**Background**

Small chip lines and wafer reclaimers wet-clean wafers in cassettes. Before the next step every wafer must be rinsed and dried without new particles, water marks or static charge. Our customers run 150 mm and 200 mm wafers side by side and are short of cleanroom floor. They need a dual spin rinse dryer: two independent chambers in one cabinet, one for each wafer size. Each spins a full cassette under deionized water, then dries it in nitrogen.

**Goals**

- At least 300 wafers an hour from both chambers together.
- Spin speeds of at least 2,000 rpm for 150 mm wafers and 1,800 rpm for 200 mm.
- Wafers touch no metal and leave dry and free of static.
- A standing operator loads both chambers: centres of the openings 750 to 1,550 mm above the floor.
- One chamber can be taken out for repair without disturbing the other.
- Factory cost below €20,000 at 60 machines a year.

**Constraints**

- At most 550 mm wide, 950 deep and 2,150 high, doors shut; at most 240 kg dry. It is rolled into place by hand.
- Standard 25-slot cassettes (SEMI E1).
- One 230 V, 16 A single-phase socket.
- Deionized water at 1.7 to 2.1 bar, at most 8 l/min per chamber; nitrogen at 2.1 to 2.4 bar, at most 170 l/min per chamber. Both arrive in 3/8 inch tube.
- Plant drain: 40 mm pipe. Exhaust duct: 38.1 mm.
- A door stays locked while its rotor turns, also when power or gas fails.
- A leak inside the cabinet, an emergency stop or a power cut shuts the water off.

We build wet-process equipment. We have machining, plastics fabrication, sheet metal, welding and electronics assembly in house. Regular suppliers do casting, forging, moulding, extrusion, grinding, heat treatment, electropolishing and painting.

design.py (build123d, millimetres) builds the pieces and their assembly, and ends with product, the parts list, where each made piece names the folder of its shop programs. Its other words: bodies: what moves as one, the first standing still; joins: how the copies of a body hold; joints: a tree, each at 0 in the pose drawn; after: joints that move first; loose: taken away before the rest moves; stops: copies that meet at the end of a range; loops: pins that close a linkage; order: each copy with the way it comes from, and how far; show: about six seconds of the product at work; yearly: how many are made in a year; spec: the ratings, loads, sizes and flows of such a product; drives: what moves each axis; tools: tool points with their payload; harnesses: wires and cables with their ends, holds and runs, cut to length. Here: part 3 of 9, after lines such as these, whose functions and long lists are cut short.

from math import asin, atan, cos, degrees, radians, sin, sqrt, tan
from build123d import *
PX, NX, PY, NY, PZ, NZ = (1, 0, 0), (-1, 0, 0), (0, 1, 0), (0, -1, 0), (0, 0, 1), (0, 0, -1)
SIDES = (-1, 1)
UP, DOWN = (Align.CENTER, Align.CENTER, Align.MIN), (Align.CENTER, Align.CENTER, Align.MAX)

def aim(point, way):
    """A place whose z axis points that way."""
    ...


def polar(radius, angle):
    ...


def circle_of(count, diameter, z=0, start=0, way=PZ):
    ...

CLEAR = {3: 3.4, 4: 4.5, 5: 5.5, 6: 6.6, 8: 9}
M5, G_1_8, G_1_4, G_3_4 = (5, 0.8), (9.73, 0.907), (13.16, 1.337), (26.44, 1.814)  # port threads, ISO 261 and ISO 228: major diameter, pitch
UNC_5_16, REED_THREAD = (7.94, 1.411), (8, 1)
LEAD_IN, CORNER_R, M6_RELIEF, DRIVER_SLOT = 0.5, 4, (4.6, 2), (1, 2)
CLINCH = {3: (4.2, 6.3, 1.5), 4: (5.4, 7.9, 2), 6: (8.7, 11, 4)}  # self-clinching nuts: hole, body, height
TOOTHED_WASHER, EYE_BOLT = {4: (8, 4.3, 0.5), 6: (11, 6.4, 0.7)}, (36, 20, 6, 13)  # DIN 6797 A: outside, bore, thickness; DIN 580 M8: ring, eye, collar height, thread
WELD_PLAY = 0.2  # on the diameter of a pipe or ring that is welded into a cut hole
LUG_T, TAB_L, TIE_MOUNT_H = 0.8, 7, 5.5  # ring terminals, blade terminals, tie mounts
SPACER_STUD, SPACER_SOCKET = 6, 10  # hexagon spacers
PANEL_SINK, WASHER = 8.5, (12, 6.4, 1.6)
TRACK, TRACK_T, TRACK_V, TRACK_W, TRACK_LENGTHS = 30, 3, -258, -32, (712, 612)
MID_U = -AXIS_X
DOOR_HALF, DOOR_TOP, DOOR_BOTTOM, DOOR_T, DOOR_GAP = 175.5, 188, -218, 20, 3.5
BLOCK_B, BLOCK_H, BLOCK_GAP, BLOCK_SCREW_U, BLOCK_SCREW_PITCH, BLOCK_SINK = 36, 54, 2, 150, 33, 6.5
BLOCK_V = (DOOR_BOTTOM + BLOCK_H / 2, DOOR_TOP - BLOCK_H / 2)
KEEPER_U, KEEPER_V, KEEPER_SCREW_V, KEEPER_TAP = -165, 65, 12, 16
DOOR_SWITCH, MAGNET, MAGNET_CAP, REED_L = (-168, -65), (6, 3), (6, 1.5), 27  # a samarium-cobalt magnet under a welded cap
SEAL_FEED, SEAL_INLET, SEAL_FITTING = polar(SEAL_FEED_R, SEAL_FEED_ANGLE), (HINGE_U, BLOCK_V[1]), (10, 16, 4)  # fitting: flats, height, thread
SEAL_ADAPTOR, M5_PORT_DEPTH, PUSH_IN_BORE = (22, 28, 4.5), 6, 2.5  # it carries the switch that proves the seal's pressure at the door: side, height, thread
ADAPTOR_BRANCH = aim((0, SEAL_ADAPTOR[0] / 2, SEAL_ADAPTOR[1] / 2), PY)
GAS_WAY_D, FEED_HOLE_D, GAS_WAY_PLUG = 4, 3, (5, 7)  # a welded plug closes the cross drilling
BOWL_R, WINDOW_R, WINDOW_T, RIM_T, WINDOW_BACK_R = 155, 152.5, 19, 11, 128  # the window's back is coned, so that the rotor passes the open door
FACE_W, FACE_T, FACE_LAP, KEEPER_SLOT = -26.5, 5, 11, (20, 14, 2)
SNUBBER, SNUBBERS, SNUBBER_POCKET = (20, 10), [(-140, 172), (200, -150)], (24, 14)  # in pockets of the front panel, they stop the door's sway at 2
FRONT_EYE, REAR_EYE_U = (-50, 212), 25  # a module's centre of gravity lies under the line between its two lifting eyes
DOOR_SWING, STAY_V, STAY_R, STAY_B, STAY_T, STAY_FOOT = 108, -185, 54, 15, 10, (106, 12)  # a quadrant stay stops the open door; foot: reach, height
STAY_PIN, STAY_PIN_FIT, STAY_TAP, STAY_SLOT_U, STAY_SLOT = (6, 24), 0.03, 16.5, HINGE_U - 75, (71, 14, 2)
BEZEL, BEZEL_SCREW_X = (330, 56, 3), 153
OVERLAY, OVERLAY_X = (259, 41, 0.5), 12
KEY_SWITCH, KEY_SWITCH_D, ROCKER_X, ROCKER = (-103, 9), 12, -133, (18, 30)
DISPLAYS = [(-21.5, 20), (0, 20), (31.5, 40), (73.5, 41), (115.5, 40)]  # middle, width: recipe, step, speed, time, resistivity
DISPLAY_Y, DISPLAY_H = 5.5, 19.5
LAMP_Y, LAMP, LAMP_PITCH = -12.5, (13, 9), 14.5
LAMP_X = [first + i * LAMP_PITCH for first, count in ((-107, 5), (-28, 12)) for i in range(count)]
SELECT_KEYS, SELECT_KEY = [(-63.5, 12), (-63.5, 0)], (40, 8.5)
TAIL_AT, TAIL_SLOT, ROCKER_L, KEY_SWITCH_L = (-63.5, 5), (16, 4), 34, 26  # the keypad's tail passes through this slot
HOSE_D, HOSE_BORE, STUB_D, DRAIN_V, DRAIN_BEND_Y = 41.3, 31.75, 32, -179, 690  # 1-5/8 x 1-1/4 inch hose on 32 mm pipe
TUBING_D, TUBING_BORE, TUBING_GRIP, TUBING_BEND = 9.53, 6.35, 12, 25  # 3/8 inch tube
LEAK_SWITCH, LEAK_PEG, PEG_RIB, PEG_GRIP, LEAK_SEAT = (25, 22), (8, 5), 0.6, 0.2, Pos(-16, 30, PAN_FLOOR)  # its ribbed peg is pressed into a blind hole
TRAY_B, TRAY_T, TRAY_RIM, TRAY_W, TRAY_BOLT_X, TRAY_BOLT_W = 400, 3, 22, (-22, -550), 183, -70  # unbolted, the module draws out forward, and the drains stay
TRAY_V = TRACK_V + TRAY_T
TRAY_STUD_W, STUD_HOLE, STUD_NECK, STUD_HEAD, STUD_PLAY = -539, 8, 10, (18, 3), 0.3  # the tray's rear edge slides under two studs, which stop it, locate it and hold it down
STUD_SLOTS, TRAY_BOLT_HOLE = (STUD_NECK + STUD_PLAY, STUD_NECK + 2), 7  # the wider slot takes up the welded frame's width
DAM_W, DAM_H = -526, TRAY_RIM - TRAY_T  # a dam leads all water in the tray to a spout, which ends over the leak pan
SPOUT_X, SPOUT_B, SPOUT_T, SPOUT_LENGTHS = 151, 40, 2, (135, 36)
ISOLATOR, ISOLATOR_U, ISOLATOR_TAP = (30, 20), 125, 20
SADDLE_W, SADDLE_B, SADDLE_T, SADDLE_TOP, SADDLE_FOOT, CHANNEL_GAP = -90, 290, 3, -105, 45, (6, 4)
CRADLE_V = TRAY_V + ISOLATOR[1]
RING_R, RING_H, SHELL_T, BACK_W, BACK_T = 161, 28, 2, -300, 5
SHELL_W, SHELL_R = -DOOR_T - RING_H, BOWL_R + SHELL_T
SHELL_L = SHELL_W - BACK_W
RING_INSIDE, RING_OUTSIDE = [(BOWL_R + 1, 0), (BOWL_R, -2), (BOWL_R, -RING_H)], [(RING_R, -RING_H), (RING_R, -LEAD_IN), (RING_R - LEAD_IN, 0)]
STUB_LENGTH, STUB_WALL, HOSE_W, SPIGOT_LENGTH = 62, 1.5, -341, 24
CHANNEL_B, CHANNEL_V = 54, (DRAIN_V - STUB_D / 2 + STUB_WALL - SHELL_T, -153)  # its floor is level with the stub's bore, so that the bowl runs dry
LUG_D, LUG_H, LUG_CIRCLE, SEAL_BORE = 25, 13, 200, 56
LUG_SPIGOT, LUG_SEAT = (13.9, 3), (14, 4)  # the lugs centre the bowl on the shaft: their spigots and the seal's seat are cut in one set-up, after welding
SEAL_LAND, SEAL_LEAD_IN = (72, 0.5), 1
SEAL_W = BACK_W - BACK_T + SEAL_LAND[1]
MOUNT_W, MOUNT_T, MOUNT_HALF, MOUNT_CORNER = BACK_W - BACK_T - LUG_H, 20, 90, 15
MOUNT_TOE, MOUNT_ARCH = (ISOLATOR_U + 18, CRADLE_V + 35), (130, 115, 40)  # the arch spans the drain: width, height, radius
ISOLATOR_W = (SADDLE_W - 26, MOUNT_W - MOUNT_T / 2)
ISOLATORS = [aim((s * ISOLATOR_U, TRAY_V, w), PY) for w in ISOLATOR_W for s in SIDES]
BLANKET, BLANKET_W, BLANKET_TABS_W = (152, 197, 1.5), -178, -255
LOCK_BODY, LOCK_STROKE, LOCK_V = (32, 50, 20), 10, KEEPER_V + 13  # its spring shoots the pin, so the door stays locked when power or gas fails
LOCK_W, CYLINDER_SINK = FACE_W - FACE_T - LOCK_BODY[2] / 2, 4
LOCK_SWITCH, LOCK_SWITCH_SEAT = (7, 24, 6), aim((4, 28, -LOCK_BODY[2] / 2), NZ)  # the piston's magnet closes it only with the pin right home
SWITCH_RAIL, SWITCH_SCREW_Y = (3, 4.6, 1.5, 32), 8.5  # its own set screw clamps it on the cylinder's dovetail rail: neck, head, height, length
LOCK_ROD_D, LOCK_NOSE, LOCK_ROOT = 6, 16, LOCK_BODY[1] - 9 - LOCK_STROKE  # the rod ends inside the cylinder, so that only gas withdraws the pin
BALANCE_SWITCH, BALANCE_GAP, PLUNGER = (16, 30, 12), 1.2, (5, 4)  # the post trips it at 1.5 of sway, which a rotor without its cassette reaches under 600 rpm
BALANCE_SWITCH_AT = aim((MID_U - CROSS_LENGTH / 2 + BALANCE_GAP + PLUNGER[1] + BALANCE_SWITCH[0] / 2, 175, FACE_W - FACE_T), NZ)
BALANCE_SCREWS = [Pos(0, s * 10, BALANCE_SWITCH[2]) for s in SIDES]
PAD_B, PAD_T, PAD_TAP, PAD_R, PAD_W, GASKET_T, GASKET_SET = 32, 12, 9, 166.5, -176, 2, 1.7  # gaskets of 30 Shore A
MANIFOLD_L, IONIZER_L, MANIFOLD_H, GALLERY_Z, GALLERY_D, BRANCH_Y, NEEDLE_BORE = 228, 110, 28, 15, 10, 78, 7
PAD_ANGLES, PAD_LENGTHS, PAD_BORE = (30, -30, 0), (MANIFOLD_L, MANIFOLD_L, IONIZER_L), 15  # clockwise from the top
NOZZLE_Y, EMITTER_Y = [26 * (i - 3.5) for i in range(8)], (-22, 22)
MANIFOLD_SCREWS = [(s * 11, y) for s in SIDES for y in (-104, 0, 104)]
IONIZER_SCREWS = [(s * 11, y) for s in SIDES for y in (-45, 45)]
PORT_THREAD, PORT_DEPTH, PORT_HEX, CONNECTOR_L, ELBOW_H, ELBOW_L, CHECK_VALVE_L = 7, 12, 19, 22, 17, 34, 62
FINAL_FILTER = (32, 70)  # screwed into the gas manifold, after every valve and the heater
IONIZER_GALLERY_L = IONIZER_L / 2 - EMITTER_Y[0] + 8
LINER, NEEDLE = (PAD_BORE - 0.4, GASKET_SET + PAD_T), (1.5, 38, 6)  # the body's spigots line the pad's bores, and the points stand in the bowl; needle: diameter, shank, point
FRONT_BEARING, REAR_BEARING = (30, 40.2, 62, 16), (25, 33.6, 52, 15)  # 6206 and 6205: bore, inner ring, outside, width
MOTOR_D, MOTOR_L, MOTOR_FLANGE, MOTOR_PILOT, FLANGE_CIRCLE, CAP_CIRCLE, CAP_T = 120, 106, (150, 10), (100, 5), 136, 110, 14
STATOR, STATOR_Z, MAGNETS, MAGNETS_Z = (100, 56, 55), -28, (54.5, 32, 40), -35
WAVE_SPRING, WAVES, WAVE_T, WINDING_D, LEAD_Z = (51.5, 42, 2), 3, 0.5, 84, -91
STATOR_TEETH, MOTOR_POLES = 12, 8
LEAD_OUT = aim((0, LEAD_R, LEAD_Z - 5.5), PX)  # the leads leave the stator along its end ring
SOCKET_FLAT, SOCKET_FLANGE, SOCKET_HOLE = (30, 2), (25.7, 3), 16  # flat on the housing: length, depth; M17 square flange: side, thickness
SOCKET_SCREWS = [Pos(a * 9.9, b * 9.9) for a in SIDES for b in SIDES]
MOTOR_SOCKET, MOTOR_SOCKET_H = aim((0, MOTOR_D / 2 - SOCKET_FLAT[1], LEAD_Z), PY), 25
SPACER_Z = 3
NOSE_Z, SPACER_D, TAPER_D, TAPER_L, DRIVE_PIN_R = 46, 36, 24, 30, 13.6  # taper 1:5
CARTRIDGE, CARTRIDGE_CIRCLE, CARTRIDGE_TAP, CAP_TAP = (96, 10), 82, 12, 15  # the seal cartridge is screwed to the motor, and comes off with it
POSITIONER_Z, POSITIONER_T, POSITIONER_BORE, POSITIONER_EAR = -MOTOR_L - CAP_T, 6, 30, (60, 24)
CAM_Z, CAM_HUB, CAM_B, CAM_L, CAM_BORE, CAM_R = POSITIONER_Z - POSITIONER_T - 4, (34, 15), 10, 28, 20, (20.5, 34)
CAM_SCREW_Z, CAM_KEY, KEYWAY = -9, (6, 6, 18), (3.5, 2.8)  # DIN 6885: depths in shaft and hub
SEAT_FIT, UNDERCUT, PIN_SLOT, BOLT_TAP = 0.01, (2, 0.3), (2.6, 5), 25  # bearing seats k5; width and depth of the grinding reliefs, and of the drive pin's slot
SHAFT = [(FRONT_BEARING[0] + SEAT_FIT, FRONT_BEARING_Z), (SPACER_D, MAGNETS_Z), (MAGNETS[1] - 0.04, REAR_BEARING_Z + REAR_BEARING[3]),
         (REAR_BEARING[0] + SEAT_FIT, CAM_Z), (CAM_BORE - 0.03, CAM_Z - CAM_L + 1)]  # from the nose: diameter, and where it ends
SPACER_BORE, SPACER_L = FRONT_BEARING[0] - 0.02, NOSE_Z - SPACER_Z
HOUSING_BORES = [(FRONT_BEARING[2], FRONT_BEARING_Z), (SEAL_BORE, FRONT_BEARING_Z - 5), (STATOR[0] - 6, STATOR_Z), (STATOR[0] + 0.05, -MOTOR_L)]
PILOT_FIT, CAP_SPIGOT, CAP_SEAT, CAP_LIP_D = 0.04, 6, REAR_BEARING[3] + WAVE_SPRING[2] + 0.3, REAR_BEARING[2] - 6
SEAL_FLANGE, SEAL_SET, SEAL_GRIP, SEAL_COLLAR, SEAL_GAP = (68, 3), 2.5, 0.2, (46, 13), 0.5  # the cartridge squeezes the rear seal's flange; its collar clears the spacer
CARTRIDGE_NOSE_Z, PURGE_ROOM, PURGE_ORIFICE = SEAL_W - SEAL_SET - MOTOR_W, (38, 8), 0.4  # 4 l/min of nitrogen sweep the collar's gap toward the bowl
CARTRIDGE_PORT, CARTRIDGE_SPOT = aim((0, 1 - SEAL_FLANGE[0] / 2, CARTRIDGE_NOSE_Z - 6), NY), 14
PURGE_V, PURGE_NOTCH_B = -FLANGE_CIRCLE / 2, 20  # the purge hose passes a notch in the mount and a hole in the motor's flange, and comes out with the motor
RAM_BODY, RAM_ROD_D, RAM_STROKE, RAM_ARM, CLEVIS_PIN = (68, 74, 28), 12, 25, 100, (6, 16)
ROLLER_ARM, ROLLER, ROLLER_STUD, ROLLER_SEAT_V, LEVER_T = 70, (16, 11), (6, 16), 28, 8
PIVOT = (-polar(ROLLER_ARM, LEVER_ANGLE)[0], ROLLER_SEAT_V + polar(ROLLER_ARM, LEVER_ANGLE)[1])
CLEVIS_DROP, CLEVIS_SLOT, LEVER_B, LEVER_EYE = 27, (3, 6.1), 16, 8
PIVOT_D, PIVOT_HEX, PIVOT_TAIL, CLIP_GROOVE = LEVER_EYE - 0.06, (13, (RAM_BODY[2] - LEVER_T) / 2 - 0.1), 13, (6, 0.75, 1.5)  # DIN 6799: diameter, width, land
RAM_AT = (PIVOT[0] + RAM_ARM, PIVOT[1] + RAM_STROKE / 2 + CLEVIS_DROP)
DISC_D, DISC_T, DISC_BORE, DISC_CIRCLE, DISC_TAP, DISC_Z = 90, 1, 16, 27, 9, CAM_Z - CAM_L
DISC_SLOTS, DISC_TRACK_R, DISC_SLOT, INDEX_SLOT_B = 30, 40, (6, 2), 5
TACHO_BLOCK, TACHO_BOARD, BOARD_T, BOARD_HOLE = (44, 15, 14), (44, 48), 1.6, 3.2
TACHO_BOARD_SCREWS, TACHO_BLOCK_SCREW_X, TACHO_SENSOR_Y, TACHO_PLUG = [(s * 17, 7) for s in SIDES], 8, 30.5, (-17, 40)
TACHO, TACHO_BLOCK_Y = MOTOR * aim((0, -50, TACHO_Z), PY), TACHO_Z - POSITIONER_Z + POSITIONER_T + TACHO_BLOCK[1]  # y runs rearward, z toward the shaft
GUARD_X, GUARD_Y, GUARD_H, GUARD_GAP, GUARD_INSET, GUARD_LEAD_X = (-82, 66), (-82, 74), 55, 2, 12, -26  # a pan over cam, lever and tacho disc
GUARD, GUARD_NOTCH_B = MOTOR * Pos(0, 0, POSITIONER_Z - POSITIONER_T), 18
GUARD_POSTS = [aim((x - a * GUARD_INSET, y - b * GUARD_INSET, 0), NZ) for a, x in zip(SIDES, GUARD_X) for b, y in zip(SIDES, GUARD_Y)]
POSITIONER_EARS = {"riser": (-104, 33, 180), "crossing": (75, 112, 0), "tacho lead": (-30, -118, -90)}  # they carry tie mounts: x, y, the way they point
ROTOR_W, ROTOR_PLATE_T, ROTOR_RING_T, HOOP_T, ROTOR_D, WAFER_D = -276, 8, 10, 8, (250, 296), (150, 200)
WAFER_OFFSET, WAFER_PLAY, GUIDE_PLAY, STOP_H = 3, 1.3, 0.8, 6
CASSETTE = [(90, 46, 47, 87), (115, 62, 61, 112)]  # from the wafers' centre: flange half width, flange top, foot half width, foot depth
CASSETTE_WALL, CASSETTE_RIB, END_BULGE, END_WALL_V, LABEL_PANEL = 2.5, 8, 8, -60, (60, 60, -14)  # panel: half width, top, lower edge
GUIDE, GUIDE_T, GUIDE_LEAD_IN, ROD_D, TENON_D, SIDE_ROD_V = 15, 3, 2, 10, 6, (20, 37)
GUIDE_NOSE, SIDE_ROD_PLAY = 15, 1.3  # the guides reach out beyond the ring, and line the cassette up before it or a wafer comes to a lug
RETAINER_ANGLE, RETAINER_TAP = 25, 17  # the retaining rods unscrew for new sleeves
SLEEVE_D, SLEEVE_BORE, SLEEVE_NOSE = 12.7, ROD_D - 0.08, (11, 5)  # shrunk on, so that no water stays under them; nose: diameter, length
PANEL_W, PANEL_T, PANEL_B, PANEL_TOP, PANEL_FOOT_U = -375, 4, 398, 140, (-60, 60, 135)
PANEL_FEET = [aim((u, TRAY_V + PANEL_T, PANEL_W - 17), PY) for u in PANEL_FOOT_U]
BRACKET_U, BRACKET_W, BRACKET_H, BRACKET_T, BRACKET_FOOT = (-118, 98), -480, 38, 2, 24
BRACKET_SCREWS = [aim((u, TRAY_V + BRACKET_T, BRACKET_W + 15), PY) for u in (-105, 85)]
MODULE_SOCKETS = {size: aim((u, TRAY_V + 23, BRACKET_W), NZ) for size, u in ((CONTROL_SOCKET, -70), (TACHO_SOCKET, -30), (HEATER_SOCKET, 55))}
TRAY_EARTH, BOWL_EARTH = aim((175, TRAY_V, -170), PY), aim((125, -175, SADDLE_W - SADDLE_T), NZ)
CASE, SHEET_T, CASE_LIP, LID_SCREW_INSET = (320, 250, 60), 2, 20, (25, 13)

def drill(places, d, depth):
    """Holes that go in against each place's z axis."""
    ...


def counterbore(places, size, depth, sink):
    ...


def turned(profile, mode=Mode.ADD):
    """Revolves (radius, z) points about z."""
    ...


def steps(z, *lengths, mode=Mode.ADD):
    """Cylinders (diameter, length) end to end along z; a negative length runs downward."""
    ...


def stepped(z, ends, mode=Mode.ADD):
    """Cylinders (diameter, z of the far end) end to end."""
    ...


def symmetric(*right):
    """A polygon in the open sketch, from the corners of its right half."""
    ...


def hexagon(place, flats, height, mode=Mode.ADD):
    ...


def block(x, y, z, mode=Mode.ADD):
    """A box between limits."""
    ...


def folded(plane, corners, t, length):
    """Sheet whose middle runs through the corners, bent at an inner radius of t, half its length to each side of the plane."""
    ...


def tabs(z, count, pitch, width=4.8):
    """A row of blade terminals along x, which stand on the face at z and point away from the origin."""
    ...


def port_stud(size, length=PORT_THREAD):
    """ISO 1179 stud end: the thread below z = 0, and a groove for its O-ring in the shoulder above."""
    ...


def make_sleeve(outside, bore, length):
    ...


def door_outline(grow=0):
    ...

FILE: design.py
def make_overlay():
    """The mask over the membrane, with a window for each display, lamp and key."""
    with BuildPart() as part:
        with BuildSketch():
            with Locations((OVERLAY_X, 0)):
                Rectangle(*OVERLAY[:2])
            for x, b in DISPLAYS:
                with Locations((x, DISPLAY_Y)):
                    RectangleRounded(b, DISPLAY_H, 1, mode=Mode.SUBTRACT)
            with Locations(*[(x, LAMP_Y) for x in LAMP_X]):
                Rectangle(*LAMP, mode=Mode.SUBTRACT)
            with Locations(*SELECT_KEYS):
                RectangleRounded(*SELECT_KEY, 1, mode=Mode.SUBTRACT)
            with Locations((KEY_SWITCH[0] + 2, KEY_SWITCH[1] - 2.5)):
                RectangleRounded(26, 25, 1, mode=Mode.SUBTRACT)
        extrude(amount=OVERLAY[2])
    return part.part


def make_key_switch():
    with BuildPart() as part:
        Box(18, 18, 4, align=UP)
        steps(0, (KEY_SWITCH_D, -KEY_SWITCH_L))
        tabs(-KEY_SWITCH_L, 2, 5, 2)
        drill([(0, 0, 4)], 9.1, 14)
    return part.part


def make_program_key():
    """The lock's barrel with the key in it."""
    with BuildPart() as part:
        steps(-10, (9, 14), (13, 2))
        with BuildSketch(Plane.YZ):
            with Locations((0, 9)):
                Rectangle(7, 8)
            with Locations((0, 19)):
                RectangleRounded(18, 16, 5)
            with Locations((0, 22)):
                Circle(2, mode=Mode.SUBTRACT)
        extrude(amount=1, both=True)
    return part.part


def make_rocker_body():
    b, high = ROCKER
    with BuildPart() as part:
        Box(b + 3, high + 3, 2, align=UP)
        with BuildSketch():
            RectangleRounded(b, high, 1.5)
        extrude(amount=-ROCKER_L)
        with GridLocations(0, 14, 1, 2):
            tabs(-ROCKER_L, 2, 10)
        with BuildSketch(Plane.YZ):  # the catches that snap behind the bezel
            Polygon((high / 2 + 0.6, -BEZEL[2]), (-high / 2 - 0.6, -BEZEL[2]), (-high / 2, -9), (high / 2, -9), align=None)
        extrude(amount=4, both=True)
        block((2 - b / 2, b / 2 - 2), (2 - high / 2, high / 2 - 2), (-8, 2), Mode.SUBTRACT)
        with Locations(aim((0, 0, 0), PX)):
            Cylinder(1, b - 2)
    return part.part


def make_rocker():
    half = ROCKER[1] / 2 - 3.5
    with BuildPart() as part:
        with BuildSketch(Plane.YZ):
            Polygon((-half, -2.5), (half, -2.5), (half, 2.5), (0, 4), (1.5 - half, 7), align=None)
            Circle(1.05, mode=Mode.SUBTRACT)
        extrude(amount=ROCKER[0] / 2 - 2.1, both=True)
    return part.part


# ======== Tray and bowl ========

def make_tray():
    """Its underside is y = 0; x and z are the chamber's u and w."""
    left, right = (MID_U + s * (TRAY_B - TRAY_T) / 2 for s in SIDES)
    below = Pos(0, -TRACK_V)
    with BuildPart() as part:
        folded(Plane.XY.offset(sum(TRAY_W) / 2), [(left, TRAY_RIM), (left, TRAY_T / 2), (right, TRAY_T / 2), (right, TRAY_RIM)], TRAY_T, TRAY_W[0] - TRAY_W[1])
        drill([below * place for place in ISOLATORS], CLEAR[8], TRAY_T)
        drill([aim((MID_U + s * TRAY_BOLT_X, TRAY_T, TRAY_BOLT_W), PY) for s in SIDES], TRAY_BOLT_HOLE, TRAY_T)
        drill([below * place for place in PANEL_FEET], CLINCH[6][0], PANEL_T + TRAY_T)
        drill([below * place for place in BRACKET_SCREWS], 3, BRACKET_T + TRAY_T)
        drill([below * TRAY_EARTH], 4, TRAY_T)
        for s, slot in zip(SIDES, STUD_SLOTS):
            with BuildSketch(Plane(aim((MID_U + s * TRAY_BOLT_X, 0, TRAY_W[1]), PY))):
                SlotOverall(2 * (TRAY_STUD_W - TRAY_W[1]) + STUD_NECK, slot, rotation=90)
                RegularPolygon(STUD_HEAD[0] / 2 - 1, 4)
        extrude(amount=TRAY_T, mode=Mode.SUBTRACT)
    return part.part


def make_tray_dam():
    """Seal-welded across the tray, whose face is y = 0; it bridges the spout."""
    with BuildPart() as part:
        with BuildSketch() as outline:
            Rectangle(TRAY_B - 2 * TRAY_T, DAM_H, align=(Align.CENTER, Align.MIN))
            fillet(outline.vertices().group_by(Axis.Y)[0], TRAY_T)
            with Locations((SPOUT_X, DAM_H)):
                RectangleRounded(SPOUT_B + 4 * TRAY_T, 4 * TRAY_T, SPOUT_T)
                Rectangle(SPOUT_B, DAM_H, align=(Align.CENTER, Align.MAX), mode=Mode.SUBTRACT)
        extrude(amount=-TRAY_T)
    return part.part


def make_tray_spout(level):
    """Seal-welded to tray and dam at z = 0."""
    half, floor, length = (SPOUT_B - SPOUT_T) / 2, SPOUT_T / 2, SPOUT_LENGTHS[level]
    with BuildPart() as part:
        folded(Plane.XY.offset(-length / 2), [(-half, DAM_H), (-half, floor), (half, floor), (half, DAM_H)], SPOUT_T, length)
    return part.part


def make_leak_switch():
    """Water reaches its float through the slots in its foot."""
    with BuildPart() as part:
        steps(-LEAK_PEG[1], LEAK_PEG, LEAK_SWITCH)
        with PolarLocations((LEAK_PEG[0] + PEG_GRIP - PEG_RIB) / 2, 6, 30):
            Cylinder(PEG_RIB / 2, LEAK_PEG[1] - 2 * LEAD_IN, align=DOWN)
        fillet(part.edges().sort_by(Axis.Z)[-1], 1)
        with PolarLocations(LEAK_SWITCH[0] / 2, 4, 45):
            Box(8, 4, 8, align=UP, mode=Mode.SUBTRACT)
    return part.part


def make_socket_bracket():
    """In the chamber's coordinates."""
    v, w = TRAY_V + BRACKET_T / 2, BRACKET_W + BRACKET_T / 2
    with BuildPart() as part:
        folded(Plane.YZ.offset(sum(BRACKET_U) / 2), [(TRAY_V + BRACKET_H, w), (v, w), (v, BRACKET_W + BRACKET_FOOT)], BRACKET_T, BRACKET_U[1] - BRACKET_U[0])
        socket_holes(MODULE_SOCKETS)
        drill(BRACKET_SCREWS, CLEAR[3], BRACKET_T)
    return part.part


def make_isolator():
    with BuildPart() as part:
        steps(0, (ISOLATOR[0], 2), (ISOLATOR[0] - 2, ISOLATOR[1] - 4), (ISOLATOR[0], 2), (8, 14))
        drill([aim((0, 0, 0), NZ)], 8, 8)
    return part.part


def make_face_plate():
    """Its square corner carries the balance switch; one ear is a lifting eye, and one takes a snubber."""
    (eye_u, _), (_, (_, ear_v)), half, top = FRONT_EYE, SNUBBERS, DOOR_HALF + FACE_LAP, DOOR_TOP + FACE_LAP
    with BuildPart() as part:
        with BuildSketch():
            add(door_outline(FACE_LAP))
            RectangleRounded(half, top, CORNER_R, align=(Align.MAX, Align.MIN))
            SlotCenterPoint((eye_u, DOOR_TOP), FRONT_EYE, 2 * EYE_BOLT[1])
            SlotCenterPoint((DOOR_HALF, ear_v), SNUBBERS[1], SNUBBER[0])
        extrude(amount=-FACE_T)
        drill([(0, 0, 0)], 2 * RING_R + WELD_PLAY, FACE_T)
        drill([(*FRONT_EYE, 0)], EYE_BOLT[1], FACE_T)
        drill([(*p, 0) for p in SNUBBERS], 6, FACE_T)
        drill([(BLOCK_SCREW_U, v + s * BLOCK_SCREW_PITCH / 2, 0) for v in BLOCK_V for s in SIDES], 5, FACE_T)
        drill([(*SEAL_INLET, 0)], G_1_8[0], FACE_T)
        drill([(*DOOR_SWITCH, 0)], REED_THREAD[0], FACE_T)
        drill([(KEEPER_U + x, LOCK_V + y, 0) for x, y in cylinder_holes(LOCK_BODY)], 4, FACE_T)
        drill([Pos(0, 0, -FACE_W) * BALANCE_SWITCH_AT * screw for screw in BALANCE_SCREWS], 3, BALANCE_SWITCH[2] + FACE_T)
        for middle, slot in (((KEEPER_U - 2, KEEPER_V), KEEPER_SLOT), ((STAY_SLOT_U, STAY_V), STAY_SLOT)):
            with BuildSketch(), Locations(middle):
                RectangleRounded(*slot)
        extrude(amount=-FACE_T, mode=Mode.SUBTRACT)
    return part.part


def make_snubber():
    with BuildPart() as part:
        steps(0, SNUBBER)
        chamfer(part.edges().sort_by(Axis.Z)[-1], 2 * LEAD_IN)
        Hole(WASHER[1] / 2)
    return part.part


def make_balance_switch():
    """Its plunger, toward -x, is a screw that sets the gap."""
    b, _, high = BALANCE_SWITCH
    with BuildPart() as part:
        Box(*BALANCE_SWITCH, align=UP)
        with Locations(aim((-b / 2, 0, high / 2), NX)):
            Cylinder(PLUNGER[0] / 2, PLUNGER[1], align=UP)
        fillet(part.edges().sort_by(Axis.X)[0], 2)
        drill(BALANCE_SCREWS, CLEAR[3], high)
    return part.part


def make_bowl_ring():
    with BuildPart() as part:
        turned(RING_INSIDE + RING_OUTSIDE)
    return part.part


def shell_gap(width):
    """Half the angle of a cut in the shell that takes something so wide."""
    return degrees(asin(width / 2 / BOWL_R))


def shell_strip(start, arc, middle, length, mode=Mode.ADD):
    with BuildSketch(Plane.XZ.rotated((0, 0, start))) as section, Locations((BOWL_R + SHELL_T / 2, middle)):
        Rectangle(SHELL_T, length)
    revolve(section.sketch, Axis.Z, arc, mode=mode)


def make_bowl_shell():
    """Rolled, open along the bottom for the channel; z = 0 is its front edge."""
    with BuildPart() as part:
        shell_strip(shell_gap(CHANNEL_B) - 90, 360 - 2 * shell_gap(CHANNEL_B), -SHELL_L / 2, SHELL_L)
        for angle, length in zip(PAD_ANGLES, PAD_LENGTHS):
            shell_strip(90 - angle - shell_gap(PAD_B), 2 * shell_gap(PAD_B), PAD_W - SHELL_W, length, Mode.SUBTRACT)
    return part.part


def make_drain_channel():
    half, floor = (CHANNEL_B - SHELL_T) / 2, CHANNEL_V[0] - CHANNEL_V[1] + SHELL_T / 2
    with BuildPart() as part:
        folded(Plane.XY, [(-half, 0), (-half, floor), (half, floor), (half, 0)], SHELL_T, SHELL_L)
    return part.part


def make_channel_cap():
    """The origin is on the bowl's axis; its upper edge is flush with the bowl ring's bore."""
    with BuildPart() as part:
        with BuildSketch() as outline:
            Rectangle(CHANNEL_B - 2 * SHELL_T, -CHANNEL_V[0] - SHELL_T, align=(Align.CENTER, Align.MAX))
            fillet(outline.vertices().group_by(Axis.Y)[0], SHELL_T)
            Circle(BOWL_R, mode=Mode.SUBTRACT)
        extrude(amount=-SHELL_T)
    return part.part

def make_bowl_back():
    with BuildPart() as part:
        with BuildSketch():
            Circle(SHELL_R)
            RectangleRounded(CHANNEL_B, STUB_D / 2 + BACK_T - DRAIN_V, 2 * SHELL_T, align=(Align.CENTER, Align.MAX))
        extrude(amount=-BACK_T)
        steps(-BACK_T, SEAL_LAND, mode=Mode.SUBTRACT)
        with Locations(aim((0, 0, SEAL_W - BACK_W), NZ)):
            CounterSinkHole(SEAL_BORE / 2, SEAL_BORE / 2 + SEAL_LEAD_IN, BACK_T, counter_sink_angle=90)
        drill([(0, DRAIN_V, 0)], STUB_D, BACK_T)
    return part.part


def make_drain_stub():
    return make_sleeve(STUB_D, STUB_D - 2 * STUB_WALL, STUB_LENGTH)


def make_bowl_lug():
    """z = 0 lies on the motor mount."""
    with BuildPart() as part:
        steps(-LUG_SPIGOT[1], LUG_SPIGOT, (LUG_D, LUG_H))
        drill([(0, 0, LUG_H)], 8, LUG_H + LUG_SPIGOT[1])
    return part.part


def make_saddle():
    """Carries the front of the bowl on two isolators; the origin is on the bowl's axis."""
    t, half = SADDLE_T, CHANNEL_B / 2 + CHANNEL_GAP[0]
    with BuildPart() as part:
        folded(Plane.YZ, [(SADDLE_TOP, -t / 2), (CRADLE_V + t / 2, -t / 2), (CRADLE_V + t / 2, -SADDLE_FOOT)], t, SADDLE_B)
        drill([(0, 0, 0)], 2 * SHELL_R, t)
        block((-half, half), (CHANNEL_V[0] - CHANNEL_GAP[1], 0), (0, -t), Mode.SUBTRACT)
        drill([aim((s * ISOLATOR_U, CRADLE_V + t, ISOLATOR_W[0] - SADDLE_W), PY) for s in SIDES], CLEAR[8], t)
        drill([Pos(0, 0, -SADDLE_W) * BOWL_EARTH], 4, t)
    return part.part


def make_pad(length, outlets, screws):
    with BuildPart() as part:
        Box(PAD_B, length, PAD_T, align=DOWN)
        drill([(0, y, 0) for y in outlets], PAD_BORE, PAD_T)
        drill([(*p, 0) for p in screws], 4, PAD_TAP)
    return part.part


def make_gasket(length, outlets, screws):
    with BuildPart() as part:
        Box(PAD_B, length, GASKET_T, align=UP)
        drill([(0, y, GASKET_T) for y in outlets], PAD_BORE, GASKET_T)
        drill([(*p, GASKET_T) for p in screws], CLEAR[4], GASKET_T)
    return part.part


def make_manifold():
    """Ports G1/4, nozzle seats G1/8."""
    ends = [aim((0, s * MANIFOLD_L / 2, GALLERY_Z), (0, s, 0)) for s in SIDES]
    with BuildPart() as part:
        Box(PAD_B, MANIFOLD_L, MANIFOLD_H, align=UP)
        drill(ends[:1], GALLERY_D, MANIFOLD_L)
        drill([*ends, Pos(0, BRANCH_Y, MANIFOLD_H)], G_1_4[0], PORT_DEPTH)
        drill([aim((0, y, 0), NZ) for y in NOZZLE_Y], G_1_8[0], GALLERY_Z - 2)
        drill([(*p, MANIFOLD_H) for p in MANIFOLD_SCREWS], CLEAR[4], MANIFOLD_H)
    return part.part


def make_ionizer_body():
    """Inlet and emitter seats G1/4."""
    inlet = aim((0, IONIZER_L / 2, GALLERY_Z), PY)
    with BuildPart() as part:
        Box(PAD_B, IONIZER_L, MANIFOLD_H, align=UP)
        with Locations(*[(0, y) for y in EMITTER_Y]):
            Cylinder(LINER[0] / 2, LINER[1], align=DOWN)
        drill([inlet], GALLERY_D, IONIZER_GALLERY_L)
        drill([inlet, *[Pos(0, y, MANIFOLD_H) for y in EMITTER_Y]], G_1_4[0], PORT_DEPTH)
        drill([(0, y, MANIFOLD_H) for y in EMITTER_Y], NEEDLE_BORE, MANIFOLD_H + LINER[1])
        drill([(*p, MANIFOLD_H) for p in IONIZER_SCREWS], CLEAR[4], MANIFOLD_H)
    return part.part


def make_emitter():
    d, shank, point = NEEDLE
    with BuildPart() as part:
        add(make_port_plug())
        steps(-shank, (d, shank), (12, 18))
        with Locations((0, 0, -shank)):
            Cone(0.1, d / 2, point, align=DOWN)
    return part.part


def make_nozzle(bore):
    with BuildPart() as part:
        steps(-13, (9, 13), (G_1_8[0], PORT_THREAD))
        hexagon(Pos(), 12, -7)
        drill([(0, 0, PORT_THREAD)], 5, 17)
        Hole(bore / 2, 20)
    return part.part


def make_port_plug():
    with BuildPart() as part:
        hexagon(Pos(), PORT_HEX, 6)
        port_stud(G_1_4)
    return part.part


def tube_nuts(mouths, length):
    """Compression ends for 3/8 inch tube, each on a neck that runs in by length from its mouth."""
    with Locations(*mouths):
        Cylinder(7, length, align=DOWN)
    for mouth in mouths:
        hexagon(mouth, 17, -13)
    drill(mouths, TUBING_BORE, length)
    drill(mouths, TUBING_D, TUBING_GRIP)


def make_connector():
    with BuildPart() as part:
        add(make_port_plug())
        tube_nuts([Pos(0, 0, CONNECTOR_L)], CONNECTOR_L)
        Hole(TUBING_BORE / 2)
    return part.part


def make_final_filter():
    d, length = FINAL_FILTER
    with BuildPart() as part:
        steps(8, (d, length - 24))
        fillet(part.edges().filter_by(GeomType.CIRCLE), 4)
        hexagon(Pos(), PORT_HEX, 8)
        tube_nuts([Pos(0, 0, length)], length)
        port_stud(G_1_4)
        Hole(TUBING_BORE / 2)
    return part.part


def make_port_elbow(length, bore=7):
    """It swivels on its stud, and is drawn with the outlet to +y; the longer one holds a check valve."""
    with BuildPart() as part:
        add(make_port_plug())
        with Locations((0, 0, 6)):
            Box(17, 17, ELBOW_H + 3, align=UP)
        if length > ELBOW_L:
            with Locations(aim((0, 14, ELBOW_H), PY)):
                Cylinder(11, length - ELBOW_L, align=UP)
        tube_nuts([aim((0, length, ELBOW_H), PY)], length)
        steps(-PORT_THREAD, (bore, 2), (7, PORT_THREAD + ELBOW_H + 2), mode=Mode.SUBTRACT)
    return part.part


def make_blanket():
    """It wraps the bowl about +x; its two tabs stand on a moulded patch."""
    around, length, t = BLANKET
    angle, patch = degrees(around / SHELL_R), BLANKET_TABS_W - BLANKET_W
    with BuildPart() as part:
        with BuildSketch(Plane.XZ.rotated((0, 0, -angle / 2))), Locations((SHELL_R + t / 2, 0)):
            Rectangle(t, length)
        revolve(axis=Axis.Z, revolution_arc=angle)
        block((SHELL_R + t / 2, SHELL_R + t + 10), (-7, 7), (patch - 10, patch + 10))
        for z in (patch - 4, patch + 4):
            block((SHELL_R + t, SHELL_R + t + 10 + TAB_L), (-2.4, 2.4), (z - 0.4, z + 0.4))
    return part.part


def make_thermostat(stud=0):
    with BuildPart() as part:
        steps(0, (16, 10))
        tabs(10, 2, 8)
        if stud:
            steps(0, (4, -stud))
    return part.part


def cylinder_holes(body):
    return [(s * (body[0] / 2 - 5.5), 9) for s in SIDES]


def cylinder_screws(body):
    return [aim((x, y, CYLINDER_SINK - body[2] / 2), NZ) for x, y in cylinder_holes(body)]


def cylinder_port(body):
    """Gas pulls the lock's rod in, and pushes the positioner's out."""
    return aim((-4, 20 if body == LOCK_BODY else body[1] - 6, -body[2] / 2 - 14), NZ)


def make_cylinder_body(body, rod):
    """Block cylinder; the rod leaves at the origin toward -y."""
    b, length, t = body
    with BuildPart() as part:
        block((-b / 2, b / 2), (0, length), (-t / 2, t / 2))
        chamfer(part.edges().filter_by(Axis.Y), 0.5)
        drill([aim((0, 0, 0), NY)], rod + 0.1, length - 8)
        counterbore([aim((x, y, -t / 2), NZ) for x, y in cylinder_holes(body)], 4, t, CYLINDER_SINK)
        with Locations(cylinder_port(body)):
            Cylinder(4.5, 14, align=DOWN)
    return part.part


def switch_rail(seat, mode=Mode.ADD):
    neck, head, high, length = SWITCH_RAIL
    with BuildSketch(Plane(seat * Rot(90, 0, 0))) as section:
        symmetric((neck / 2, 0), (head / 2, high))
    extrude(section.sketch, length / 2, both=True, mode=mode)


def make_lock_cylinder():
    with BuildPart() as part:
        add(make_cylinder_body(LOCK_BODY, LOCK_ROD_D))
        switch_rail(LOCK_SWITCH_SEAT)
    return part.part


def make_lock_pin():
    """Drawn shot, in the cylinder's coordinates."""
    with BuildPart() as part:
        with Locations(aim((0, LOCK_ROOT, 0), PY)):
            Cylinder(LOCK_ROD_D / 2, LOCK_ROOT + LOCK_NOSE, align=DOWN)
        chamfer(part.edges().sort_by(Axis.Y)[0], 1)
    return part.part


def make_lock_switch():
    """Drawn with its set screw tight on the rail."""
    screw = Pos(0, SWITCH_SCREW_Y, LOCK_SWITCH[2])
    with BuildPart() as part:
        Box(*LOCK_SWITCH, align=UP)
        chamfer(part.edges().group_by(Axis.Z)[-1], LEAD_IN)
        switch_rail(Pos(), Mode.SUBTRACT)
        drill([screw], 3, LEAD_IN)
        hexagon(screw, 1.5, -2, Mode.SUBTRACT)
    return part.part


def make_reed_switch(nose):
    """Drawn with its lock nut, so far from its sensing end."""
    with BuildPart() as part:
        steps(-nose, (REED_THREAD[0], nose + REED_L))
        hexagon(Pos(), 13, 4)
    return part.part


def make_push_in(bore=PUSH_IN_BORE):
    flats, high, stud = SEAL_FITTING
    with BuildPart() as part:
        hexagon(Pos(), flats, high - 4)
        steps(high - 4, (flats - 3, 3), (flats - 1, 1))
        port_stud(M5, stud)
        Hole(bore / 2)
    return part.part


def make_seal_adaptor():
    """A banjo with a G1/8 stud and socket, and an M5 port in its side."""
    side, high, stud = SEAL_ADAPTOR
    with BuildPart() as part:
        Box(side, side, high - 6, align=UP)
        chamfer(part.edges().filter_by(Axis.Z), 3)
        hexagon(Pos(), 17, high)
        port_stud(G_1_8, stud)
        Hole(GAS_WAY_D / 2)
        drill([(0, 0, high)], G_1_8[0], PORT_THREAD + 2)
        for d, depth in ((M5[0], M5_PORT_DEPTH), (PUSH_IN_BORE, side / 2)):
            drill([ADAPTOR_BRANCH], d, depth)
    return part.part


def make_hose_clamp():
    with BuildPart() as part:
        Cylinder(HOSE_D / 2 + 0.7, 10)
        with Locations(aim((HOSE_D / 2 + 4, 0, 0), PY)):
            Cylinder(4.5, 20)
        Hole(HOSE_D / 2)
    return part.part


def make_tube(points, outside=TUBING_D, bore=TUBING_BORE, bend=TUBING_BEND):
    """Tubing laid through the points."""
    with BuildPart() as part:
        with BuildLine() as way:
            FilletPolyline(*points, radius=bend)
        with BuildSketch(Plane(origin=points[0], z_dir=Vector(points[1]) - Vector(points[0]))):
            Circle(outside / 2)
            Circle(bore / 2, mode=Mode.SUBTRACT)
        sweep(path=way.wire())
    return part.part


# ======== Drive ========

def purge_notch():
    with BuildSketch() as notch:
        SlotCenterPoint((0, -MOTOR_PILOT[0] / 2), (0, PURGE_V), PURGE_NOTCH_B)
    return notch.sketch


def make_motor_mount():
    span, rise, r = MOUNT_ARCH
    with BuildPart() as part:
        with BuildSketch() as outline:
            symmetric((MOUNT_TOE[0], CRADLE_V), MOUNT_TOE, (MOUNT_HALF, -MOUNT_HALF), (MOUNT_HALF, MOUNT_HALF))
            fillet(outline.vertices().filter_by_position(Axis.Y, MOUNT_TOE[1], MOUNT_HALF), MOUNT_CORNER)
            with Locations((0, CRADLE_V)):
                RectangleRounded(span, 2 * rise, r, mode=Mode.SUBTRACT)
            Circle(MOTOR_PILOT[0] / 2, mode=Mode.SUBTRACT)
            add(purge_notch(), mode=Mode.SUBTRACT)
        extrude(amount=MOUNT_T)
        with Locations(*circle_of(4, LUG_CIRCLE, MOUNT_T, 45)):
            CounterSinkHole(LUG_SEAT[0] / 2, LUG_SEAT[0] / 2 + LEAD_IN, LUG_SEAT[1], counter_sink_angle=90)
            Hole(CLEAR[8] / 2)
        drill(circle_of(4, FLANGE_CIRCLE, MOUNT_T, 45), 6, MOUNT_T)
        drill([aim((REAR_EYE_U, MOUNT_HALF, MOUNT_T / 2), PY)], 8, ISOLATOR_TAP)
        drill([aim((s * ISOLATOR_U, CRADLE_V, MOUNT_T / 2), NY) for s in SIDES], 8, ISOLATOR_TAP)
    return part.part


def make_motor_housing():
    with BuildPart() as part:
        steps(MOTOR_PILOT[1], (MOTOR_PILOT[0] - PILOT_FIT, -MOTOR_PILOT[1]), (MOTOR_FLANGE[0], -MOTOR_FLANGE[1]), (MOTOR_D, MOTOR_FLANGE[1] - MOTOR_L))
        stepped(MOTOR_PILOT[1], HOUSING_BORES, Mode.SUBTRACT)
        chamfer(part.edges().group_by(Axis.Z)[0] + part.edges().group_by(Axis.Z)[-1], LEAD_IN)
        drill([*circle_of(4, FLANGE_CIRCLE, start=45), (0, PURGE_V)], CLEAR[6], MOTOR_FLANGE[1])
        drill(circle_of(4, CAP_CIRCLE, -MOTOR_L, 45, NZ), 5, CAP_TAP)
        drill(circle_of(3, CARTRIDGE_CIRCLE, MOTOR_PILOT[1], 90), 4, CARTRIDGE_TAP)
        with Locations(MOTOR_SOCKET):
            Box(MOTOR_D, *SOCKET_FLAT, align=UP, mode=Mode.SUBTRACT)
        drill([MOTOR_SOCKET], SOCKET_HOLE, 12)
        drill([MOTOR_SOCKET * screw for screw in SOCKET_SCREWS], 3, 12)
    return part.part


def make_motor_cap():
    """The rear bearing floats in it, between a lip and the wave spring."""
    with BuildPart() as part:
        steps(CAP_SPIGOT, (STATOR[0], -CAP_SPIGOT), (MOTOR_D, -CAP_T))
        steps(-CAP_T, (REAR_BEARING[2], CAP_SEAT), (CAP_LIP_D, CAP_SPIGOT), mode=Mode.SUBTRACT)
        chamfer(part.edges().group_by(Axis.Z)[0] + part.edges().group_by(Axis.Z)[-1], LEAD_IN)
        drill(circle_of(4, CAP_CIRCLE, start=45), CLEAR[5], CAP_T)
    return part.part


def make_stator():
    """Lamination stack with a coil on each tooth; the ring behind them joins the phases and holds the Hall sensors."""
    outside, bore, length = STATOR
    with BuildPart() as part:
        steps(0, (outside, -length))
        steps(-length - 6, (WINDING_D, -9))
        with Locations(Pos(0, -1, -STATOR_Z) * LEAD_OUT):
            Box(8, 5, 6, align=DOWN)
        Hole(bore / 2)
        with PolarLocations(bore / 2, STATOR_TEETH, 180 / STATOR_TEETH):
            Box(WINDING_D - bore, 2.5, length, align=DOWN, mode=Mode.SUBTRACT)
        with BuildSketch(*[Plane(Rot(0, 0, 360 * i / STATOR_TEETH) * aim((bore / 2 + 2, 0, -length / 2), PX)) for i in range(STATOR_TEETH)]):
            SlotOverall(length + 14, 13, rotation=90)
        extrude(amount=12)
    return part.part


def make_motor_magnets():
    """A steel sleeve with a shell magnet for each pole."""
    outside, _, length = MAGNETS
    with BuildPart() as part:
        add(make_sleeve(*MAGNETS))
        with PolarLocations(outside / 2, MOTOR_POLES):
            Box(7, 3, length, align=UP, mode=Mode.SUBTRACT)
    return part.part


def make_wave_spring():
    """Drawn at its fitted height."""
    outside, bore, high = WAVE_SPRING
    rims = [Spline([(*polar(d / 2, a), (high - WAVE_T) * sin(radians(WAVES * a / 2)) ** 2) for a in range(0, 360, 10)], periodic=True).edge() for d in (outside, bore)]
    with BuildPart() as part:
        extrude(Face.make_surface_from_curves(*rims), WAVE_T, dir=PZ)
    return part.part


def make_motor_socket():
    """The leads are soldered to the cups in its open back before its flange is screwed down."""
    side, t = SOCKET_FLANGE
    with BuildPart() as part:
        with BuildSketch():
            RectangleRounded(side, side, 3)
        extrude(amount=t)
        steps(0, (17, MOTOR_SOCKET_H))
        drill([screw * Pos(0, 0, t) for screw in SOCKET_SCREWS], CLEAR[3], t)
        steps(0, (14, t), mode=Mode.SUBTRACT)
        drill([(0, 0, MOTOR_SOCKET_H)], 14, 8)
        with Locations(Pos(), *circle_of(8, 9)):
            Cylinder(0.5, MOTOR_SOCKET_H - 1, align=UP)
    return part.part


def make_motor_shaft():
    (width, depth), (slot_b, slot_h) = UNDERCUT, PIN_SLOT
    with BuildPart() as part:
        stepped(NOSE_Z, SHAFT)
        chamfer([part.edges().sort_by(Axis.Z)[i] for i in (0, -1)], LEAD_IN)
        for d, z in ((FRONT_BEARING[0], SHAFT[0][1]), (REAR_BEARING[0], SHAFT[2][1] - width)):
            turned([(d / 2 - depth, z), (d, z), (d, z + width), (d / 2 - depth, z + width)], Mode.SUBTRACT)
        turned([(0, NOSE_Z), (0, NOSE_Z - TAPER_L), (TAPER_D / 2 - TAPER_L / 10, NOSE_Z - TAPER_L), (TAPER_D / 2, NOSE_Z)], Mode.SUBTRACT)
        steps(NOSE_Z - TAPER_L, (TAPER_D - TAPER_L / 5, -3), (UNC_5_16[0], -BOLT_TAP), mode=Mode.SUBTRACT)
        block((-slot_b / 2, slot_b / 2), (0, SPACER_D), (NOSE_Z - slot_h, NOSE_Z), Mode.SUBTRACT)
        with BuildSketch(Plane(aim((0, -CAM_BORE / 2, CAM_Z - CAM_L / 2), NY))):
            SlotOverall(CAM_KEY[2], CAM_KEY[0], rotation=90)
        extrude(amount=-KEYWAY[0], mode=Mode.SUBTRACT)
    return part.part


def make_shaft_spacer():
    """Shrunk on; the cartridge's fluid seals on it."""
    with BuildPart() as part:
        steps(0, (SPACER_D, SPACER_L))
        chamfer(part.edges().sort_by(Axis.Z)[-1], 2 * LEAD_IN)
        Hole(SPACER_BORE / 2)
    return part.part


def make_inner_ring(bearing):
    return make_sleeve(bearing[1], bearing[0], bearing[3])


def make_outer_ring(bearing):
    return make_sleeve(bearing[2], bearing[1] + 0.6, bearing[3])


def make_rear_seal():
    """Its flange seals the cartridge to the bowl's back at z = 0. Its collar reaches up behind the rotor's hub, sheds the water, and touches nothing that turns."""
    with BuildPart() as part:
        stepped(-SEAL_FLANGE[1], [(SEAL_FLANGE[0], 0), (SEAL_BORE + 2 * SEAL_GRIP, BACK_W - SEAL_W), SEAL_COLLAR])
        Hole(SPACER_D / 2 + SEAL_GAP)
    return part.part


def make_seal_cartridge():
    """In the motor's coordinates. Its spigot centres it in the bearing's seat and clamps the outer ring; the purge enters ahead of the fluid."""
    flange_z = MOTOR_PILOT[1] + CARTRIDGE[1]
    with BuildPart() as part:
        stepped(SPACER_Z, [(FRONT_BEARING[2] - PILOT_FIT, MOTOR_PILOT[1]), (CARTRIDGE[0], flange_z), (SEAL_FLANGE[0], CARTRIDGE_NOSE_Z)])
        stepped(SPACER_Z, [(SEAL_BORE, MOTOR_PILOT[1]), (SPACER_D + 0.2, CARTRIDGE_NOSE_Z - PURGE_ROOM[1]), (PURGE_ROOM[0], CARTRIDGE_NOSE_Z)], Mode.SUBTRACT)
        counterbore(circle_of(3, CARTRIDGE_CIRCLE, flange_z, 90), 4, CARTRIDGE[1], 5)
        drill([CARTRIDGE_PORT * Pos(0, 0, 1)], CARTRIDGE_SPOT, 1)
        for d, depth in ((M5[0], M5_PORT_DEPTH), (PUSH_IN_BORE, SEAL_FLANGE[0] / 2)):
            drill([CARTRIDGE_PORT], d, depth)
    return part.part


def make_positioner_plate():
    with BuildPart() as part:
        with BuildSketch() as outline:
            (left, right), (low, high), top = GUARD_X, GUARD_Y, RAM_AT[1] + RAM_BODY[1] + 2
            Polygon((left, low), (right, low), (right, top), (-10, top), (left, high + 10), align=None)
            for x, y, angle in POSITIONER_EARS.values():
                with Locations(Pos(x, y) * Rot(0, 0, angle) * Pos(POSITIONER_EAR[1] / 2, 0)):
                    Rectangle(*POSITIONER_EAR, align=(Align.MAX, Align.CENTER))
            fillet(outline.vertices(), CORNER_R)
        extrude(amount=-POSITIONER_T)
        drill([(0, 0, 0)], POSITIONER_BORE, POSITIONER_T)
        drill(circle_of(4, CAP_CIRCLE, start=45), CLEAR[5], POSITIONER_T)
        drill([(*PIVOT, 0)], 6, POSITIONER_T)
        drill([(RAM_AT[0] + x, RAM_AT[1] + y, 0) for x, y in cylinder_holes(RAM_BODY)], 4, POSITIONER_T)
        drill([(s * TACHO_BLOCK_SCREW_X, TACHO.position.Y - TACHO_BLOCK[2] / 2, 0) for s in SIDES], 4, POSITIONER_T)
        drill([post.position for post in GUARD_POSTS], 4, POSITIONER_T)
    return part.part


def make_positioner_guard():
    """z = 0 is the back of the positioner plate; the clevis and the tachometer's lead pass through notches in the rim."""
    t, back = SHEET_T, -GUARD_H - SHEET_T / 2
    (left, right), (low, high) = ((a + t / 2, b - t / 2) for a, b in (GUARD_X, GUARD_Y))
    with BuildPart() as part:
        folded(Plane.XZ.offset(-(low + high) / 2), [(left, -GUARD_GAP), (left, back), (right, back), (right, -GUARD_GAP)], t, high - low - 5 * t)
        folded(Plane.YZ.offset((left + right) / 2), [(low, -GUARD_GAP), (low, back), (high, back), (high, -GUARD_GAP)], t, right - left - 5 * t)
        for x, y, depth in ((RAM_AT[0], high, RAM_BODY[2] - 2), (GUARD_LEAD_X, low, 20)):
            with BuildSketch(Plane(aim((x, y, 0), PY))):
                RectangleRounded(GUARD_NOTCH_B, 2 * depth, 3)
            extrude(amount=t, both=True, mode=Mode.SUBTRACT)
        drill([post * Pos(0, 0, GUARD_H + t) for post in GUARD_POSTS], CLEAR[4], t)
    return part.part


def make_hexagon_spacer(length):
    """M4, with a stud below and a socket above."""
    with BuildPart() as part:
        hexagon(Pos(), 7, length)
        steps(0, (4, -SPACER_STUD))
        drill([(0, 0, length)], 4, SPACER_SOCKET)
    return part.part


def make_cam():
    """Heart cam; its low point, toward +y, seats the roller when the cassette is upright."""
    low, high = CAM_R
    with BuildPart() as part:
        steps(0, (CAM_HUB[0], -CAM_L))
        with BuildSketch(Plane.XY.offset(-CAM_HUB[1])):
            with BuildLine():
                for s in SIDES:
                    Spline([polar(low + (high - low) * i / 12, 90 + s * 15 * i) for i in range(13)])
            make_face()
            with Locations((0, ROLLER_SEAT_V)):
                Circle(ROLLER[0] / 2, mode=Mode.SUBTRACT)
        extrude(amount=CAM_B, dir=NZ)
        Hole(CAM_BORE / 2)
        block((-CAM_KEY[0] / 2, CAM_KEY[0] / 2), (-CAM_BORE / 2 - KEYWAY[1], 0), (0, -CAM_L), Mode.SUBTRACT)  # DIN 6885
        drill([aim((0, -CAM_HUB[0] / 2, CAM_SCREW_Z), NY)], 4, 6)
        drill(circle_of(2, DISC_CIRCLE, -CAM_L, 0, NZ), 3, DISC_TAP)
    return part.part


def make_cam_key():
    with BuildPart() as part:
        with BuildSketch():
            SlotOverall(CAM_KEY[2], CAM_KEY[0], rotation=90)
        extrude(amount=CAM_KEY[1])
    return part.part


def make_tacho_disc():
    """The wide slot, toward -y, marks the upright position."""
    with BuildPart() as part:
        with BuildSketch():
            Circle(DISC_D / 2)
            with PolarLocations(DISC_TRACK_R, DISC_SLOTS, -90):
                Rectangle(*DISC_SLOT, mode=Mode.SUBTRACT)
            with Locations((0, -DISC_TRACK_R)):
                Rectangle(INDEX_SLOT_B, DISC_SLOT[0], mode=Mode.SUBTRACT)
        extrude(amount=-DISC_T)
        drill([(0, 0, 0)], DISC_BORE, DISC_T)
        drill(circle_of(2, DISC_CIRCLE), CLEAR[3], DISC_T)
    return part.part


def make_tacho_block():
    b, length, high = TACHO_BLOCK
    with BuildPart() as part:
        block((-b / 2, b / 2), (TACHO_BLOCK_Y - length, TACHO_BLOCK_Y), (-high, 0))
        drill([(*p, 0) for p in TACHO_BOARD_SCREWS], 3, high)
        drill([aim((s * TACHO_BLOCK_SCREW_X, TACHO_BLOCK_Y, -high / 2), PY) for s in SIDES], CLEAR[4], length)
    return part.part


def bare_board(size, holes, middle=(0, 0)):
    with BuildSketch() as outline, Locations(middle):
        RectangleRounded(*size, 2)
    extrude(outline.sketch, BOARD_T)
    drill([(*p, BOARD_T) for p in holes], BOARD_HOLE, BOARD_T)


def make_tacho_board():
    with BuildPart() as part:
        bare_board(TACHO_BOARD, TACHO_BOARD_SCREWS, (0, TACHO_BOARD[1] / 2 + 1))
    return part.part


def make_tacho_sensor():
    with BuildPart() as part:
        Box(6, 13, 10.8, align=UP)
        block((-3, 3), (-2.5, 2.5), (2.4, 10.8), Mode.SUBTRACT)
    return part.part


def make_lever():
    with BuildPart() as part:
        with BuildSketch():
            SlotCenterPoint((RAM_ARM / 2, 0), (0, 0), LEVER_B)
            Circle(LEVER_EYE / 2, mode=Mode.SUBTRACT)
            with Locations((ROLLER_ARM, 0)):
                Circle(ROLLER_STUD[0] / 2, mode=Mode.SUBTRACT)
            with Locations((RAM_ARM, 0)):
                SlotCenterToCenter(*CLEVIS_SLOT, mode=Mode.SUBTRACT)
        extrude(amount=LEVER_T / 2, both=True)
    return part.part


def make_lever_pivot():
    """z = 0 is the back of the positioner plate."""
    with BuildPart() as part:
        steps(-PIVOT_TAIL, (6, PIVOT_TAIL - M6_RELIEF[1]), M6_RELIEF, (PIVOT_D, PIVOT_HEX[1] + LEVER_T + 0.2), CLIP_GROOVE[:2], (PIVOT_D, CLIP_GROOVE[2]))
        chamfer([part.edges().sort_by(Axis.Z)[i] for i in (0, -1)], LEAD_IN)
        hexagon(Pos(), *PIVOT_HEX)
    return part.part


def make_e_clip():
    with BuildPart() as part:
        add(make_sleeve(12, 6, 0.7))
        block((-2.6, 2.6), (0, 7), (0, 0.7), Mode.SUBTRACT)
    return part.part


def make_follower_stud():
    with BuildPart() as part:
        steps(-ROLLER_STUD[1], ROLLER_STUD, (11, 0.5), (8, ROLLER[1]))
        hexagon(Pos(0, 0, ROLLER[1] + 0.5), 4, -3, Mode.SUBTRACT)
    return part.part


def make_ram_rod():
    """Piston rod with its clevis."""
    half = CLEVIS_PIN[1] / 2
    with BuildPart() as part:
        with Locations(aim((0, RAM_BODY[1] - 8, 0), PY)):
            Cylinder(RAM_ROD_D / 2, RAM_BODY[1], align=DOWN)
        block((-7, 7), (-CLEVIS_DROP - 7, -5), (-half, half))
        block((-7, 7), (-CLEVIS_DROP - 7, 12 - CLEVIS_DROP), (-LEVER_T / 2 - 0.2, LEVER_T / 2 + 0.2), Mode.SUBTRACT)
        drill([(0, -CLEVIS_DROP, half)], *CLEVIS_PIN)
    return part.part


# ======== Rotors and cassette: level 0 takes 150 mm wafers, level 1 takes 200 mm wafers ========

def retainer_places(level):
    u, v = polar(WAFER_D[level] / 2 + WAFER_PLAY + SLEEVE_D / 2, 90 - RETAINER_ANGLE)
    return [(s * u, v - WAFER_OFFSET) for s in SIDES]


def side_rod_places(level):
    return [(s * (WAFER_D[level] / 2 + CASSETTE_RIB + SIDE_ROD_PLAY + ROD_D / 2), SIDE_ROD_V[level]) for s in SIDES]


def stop_places(level):
    flange, top, foot, depth = CASSETTE[level]
    return [(s * u, v - WAFER_OFFSET) for u, v in ((flange - 10, top - 12), (foot - 8, 12 - depth)) for s in SIDES]
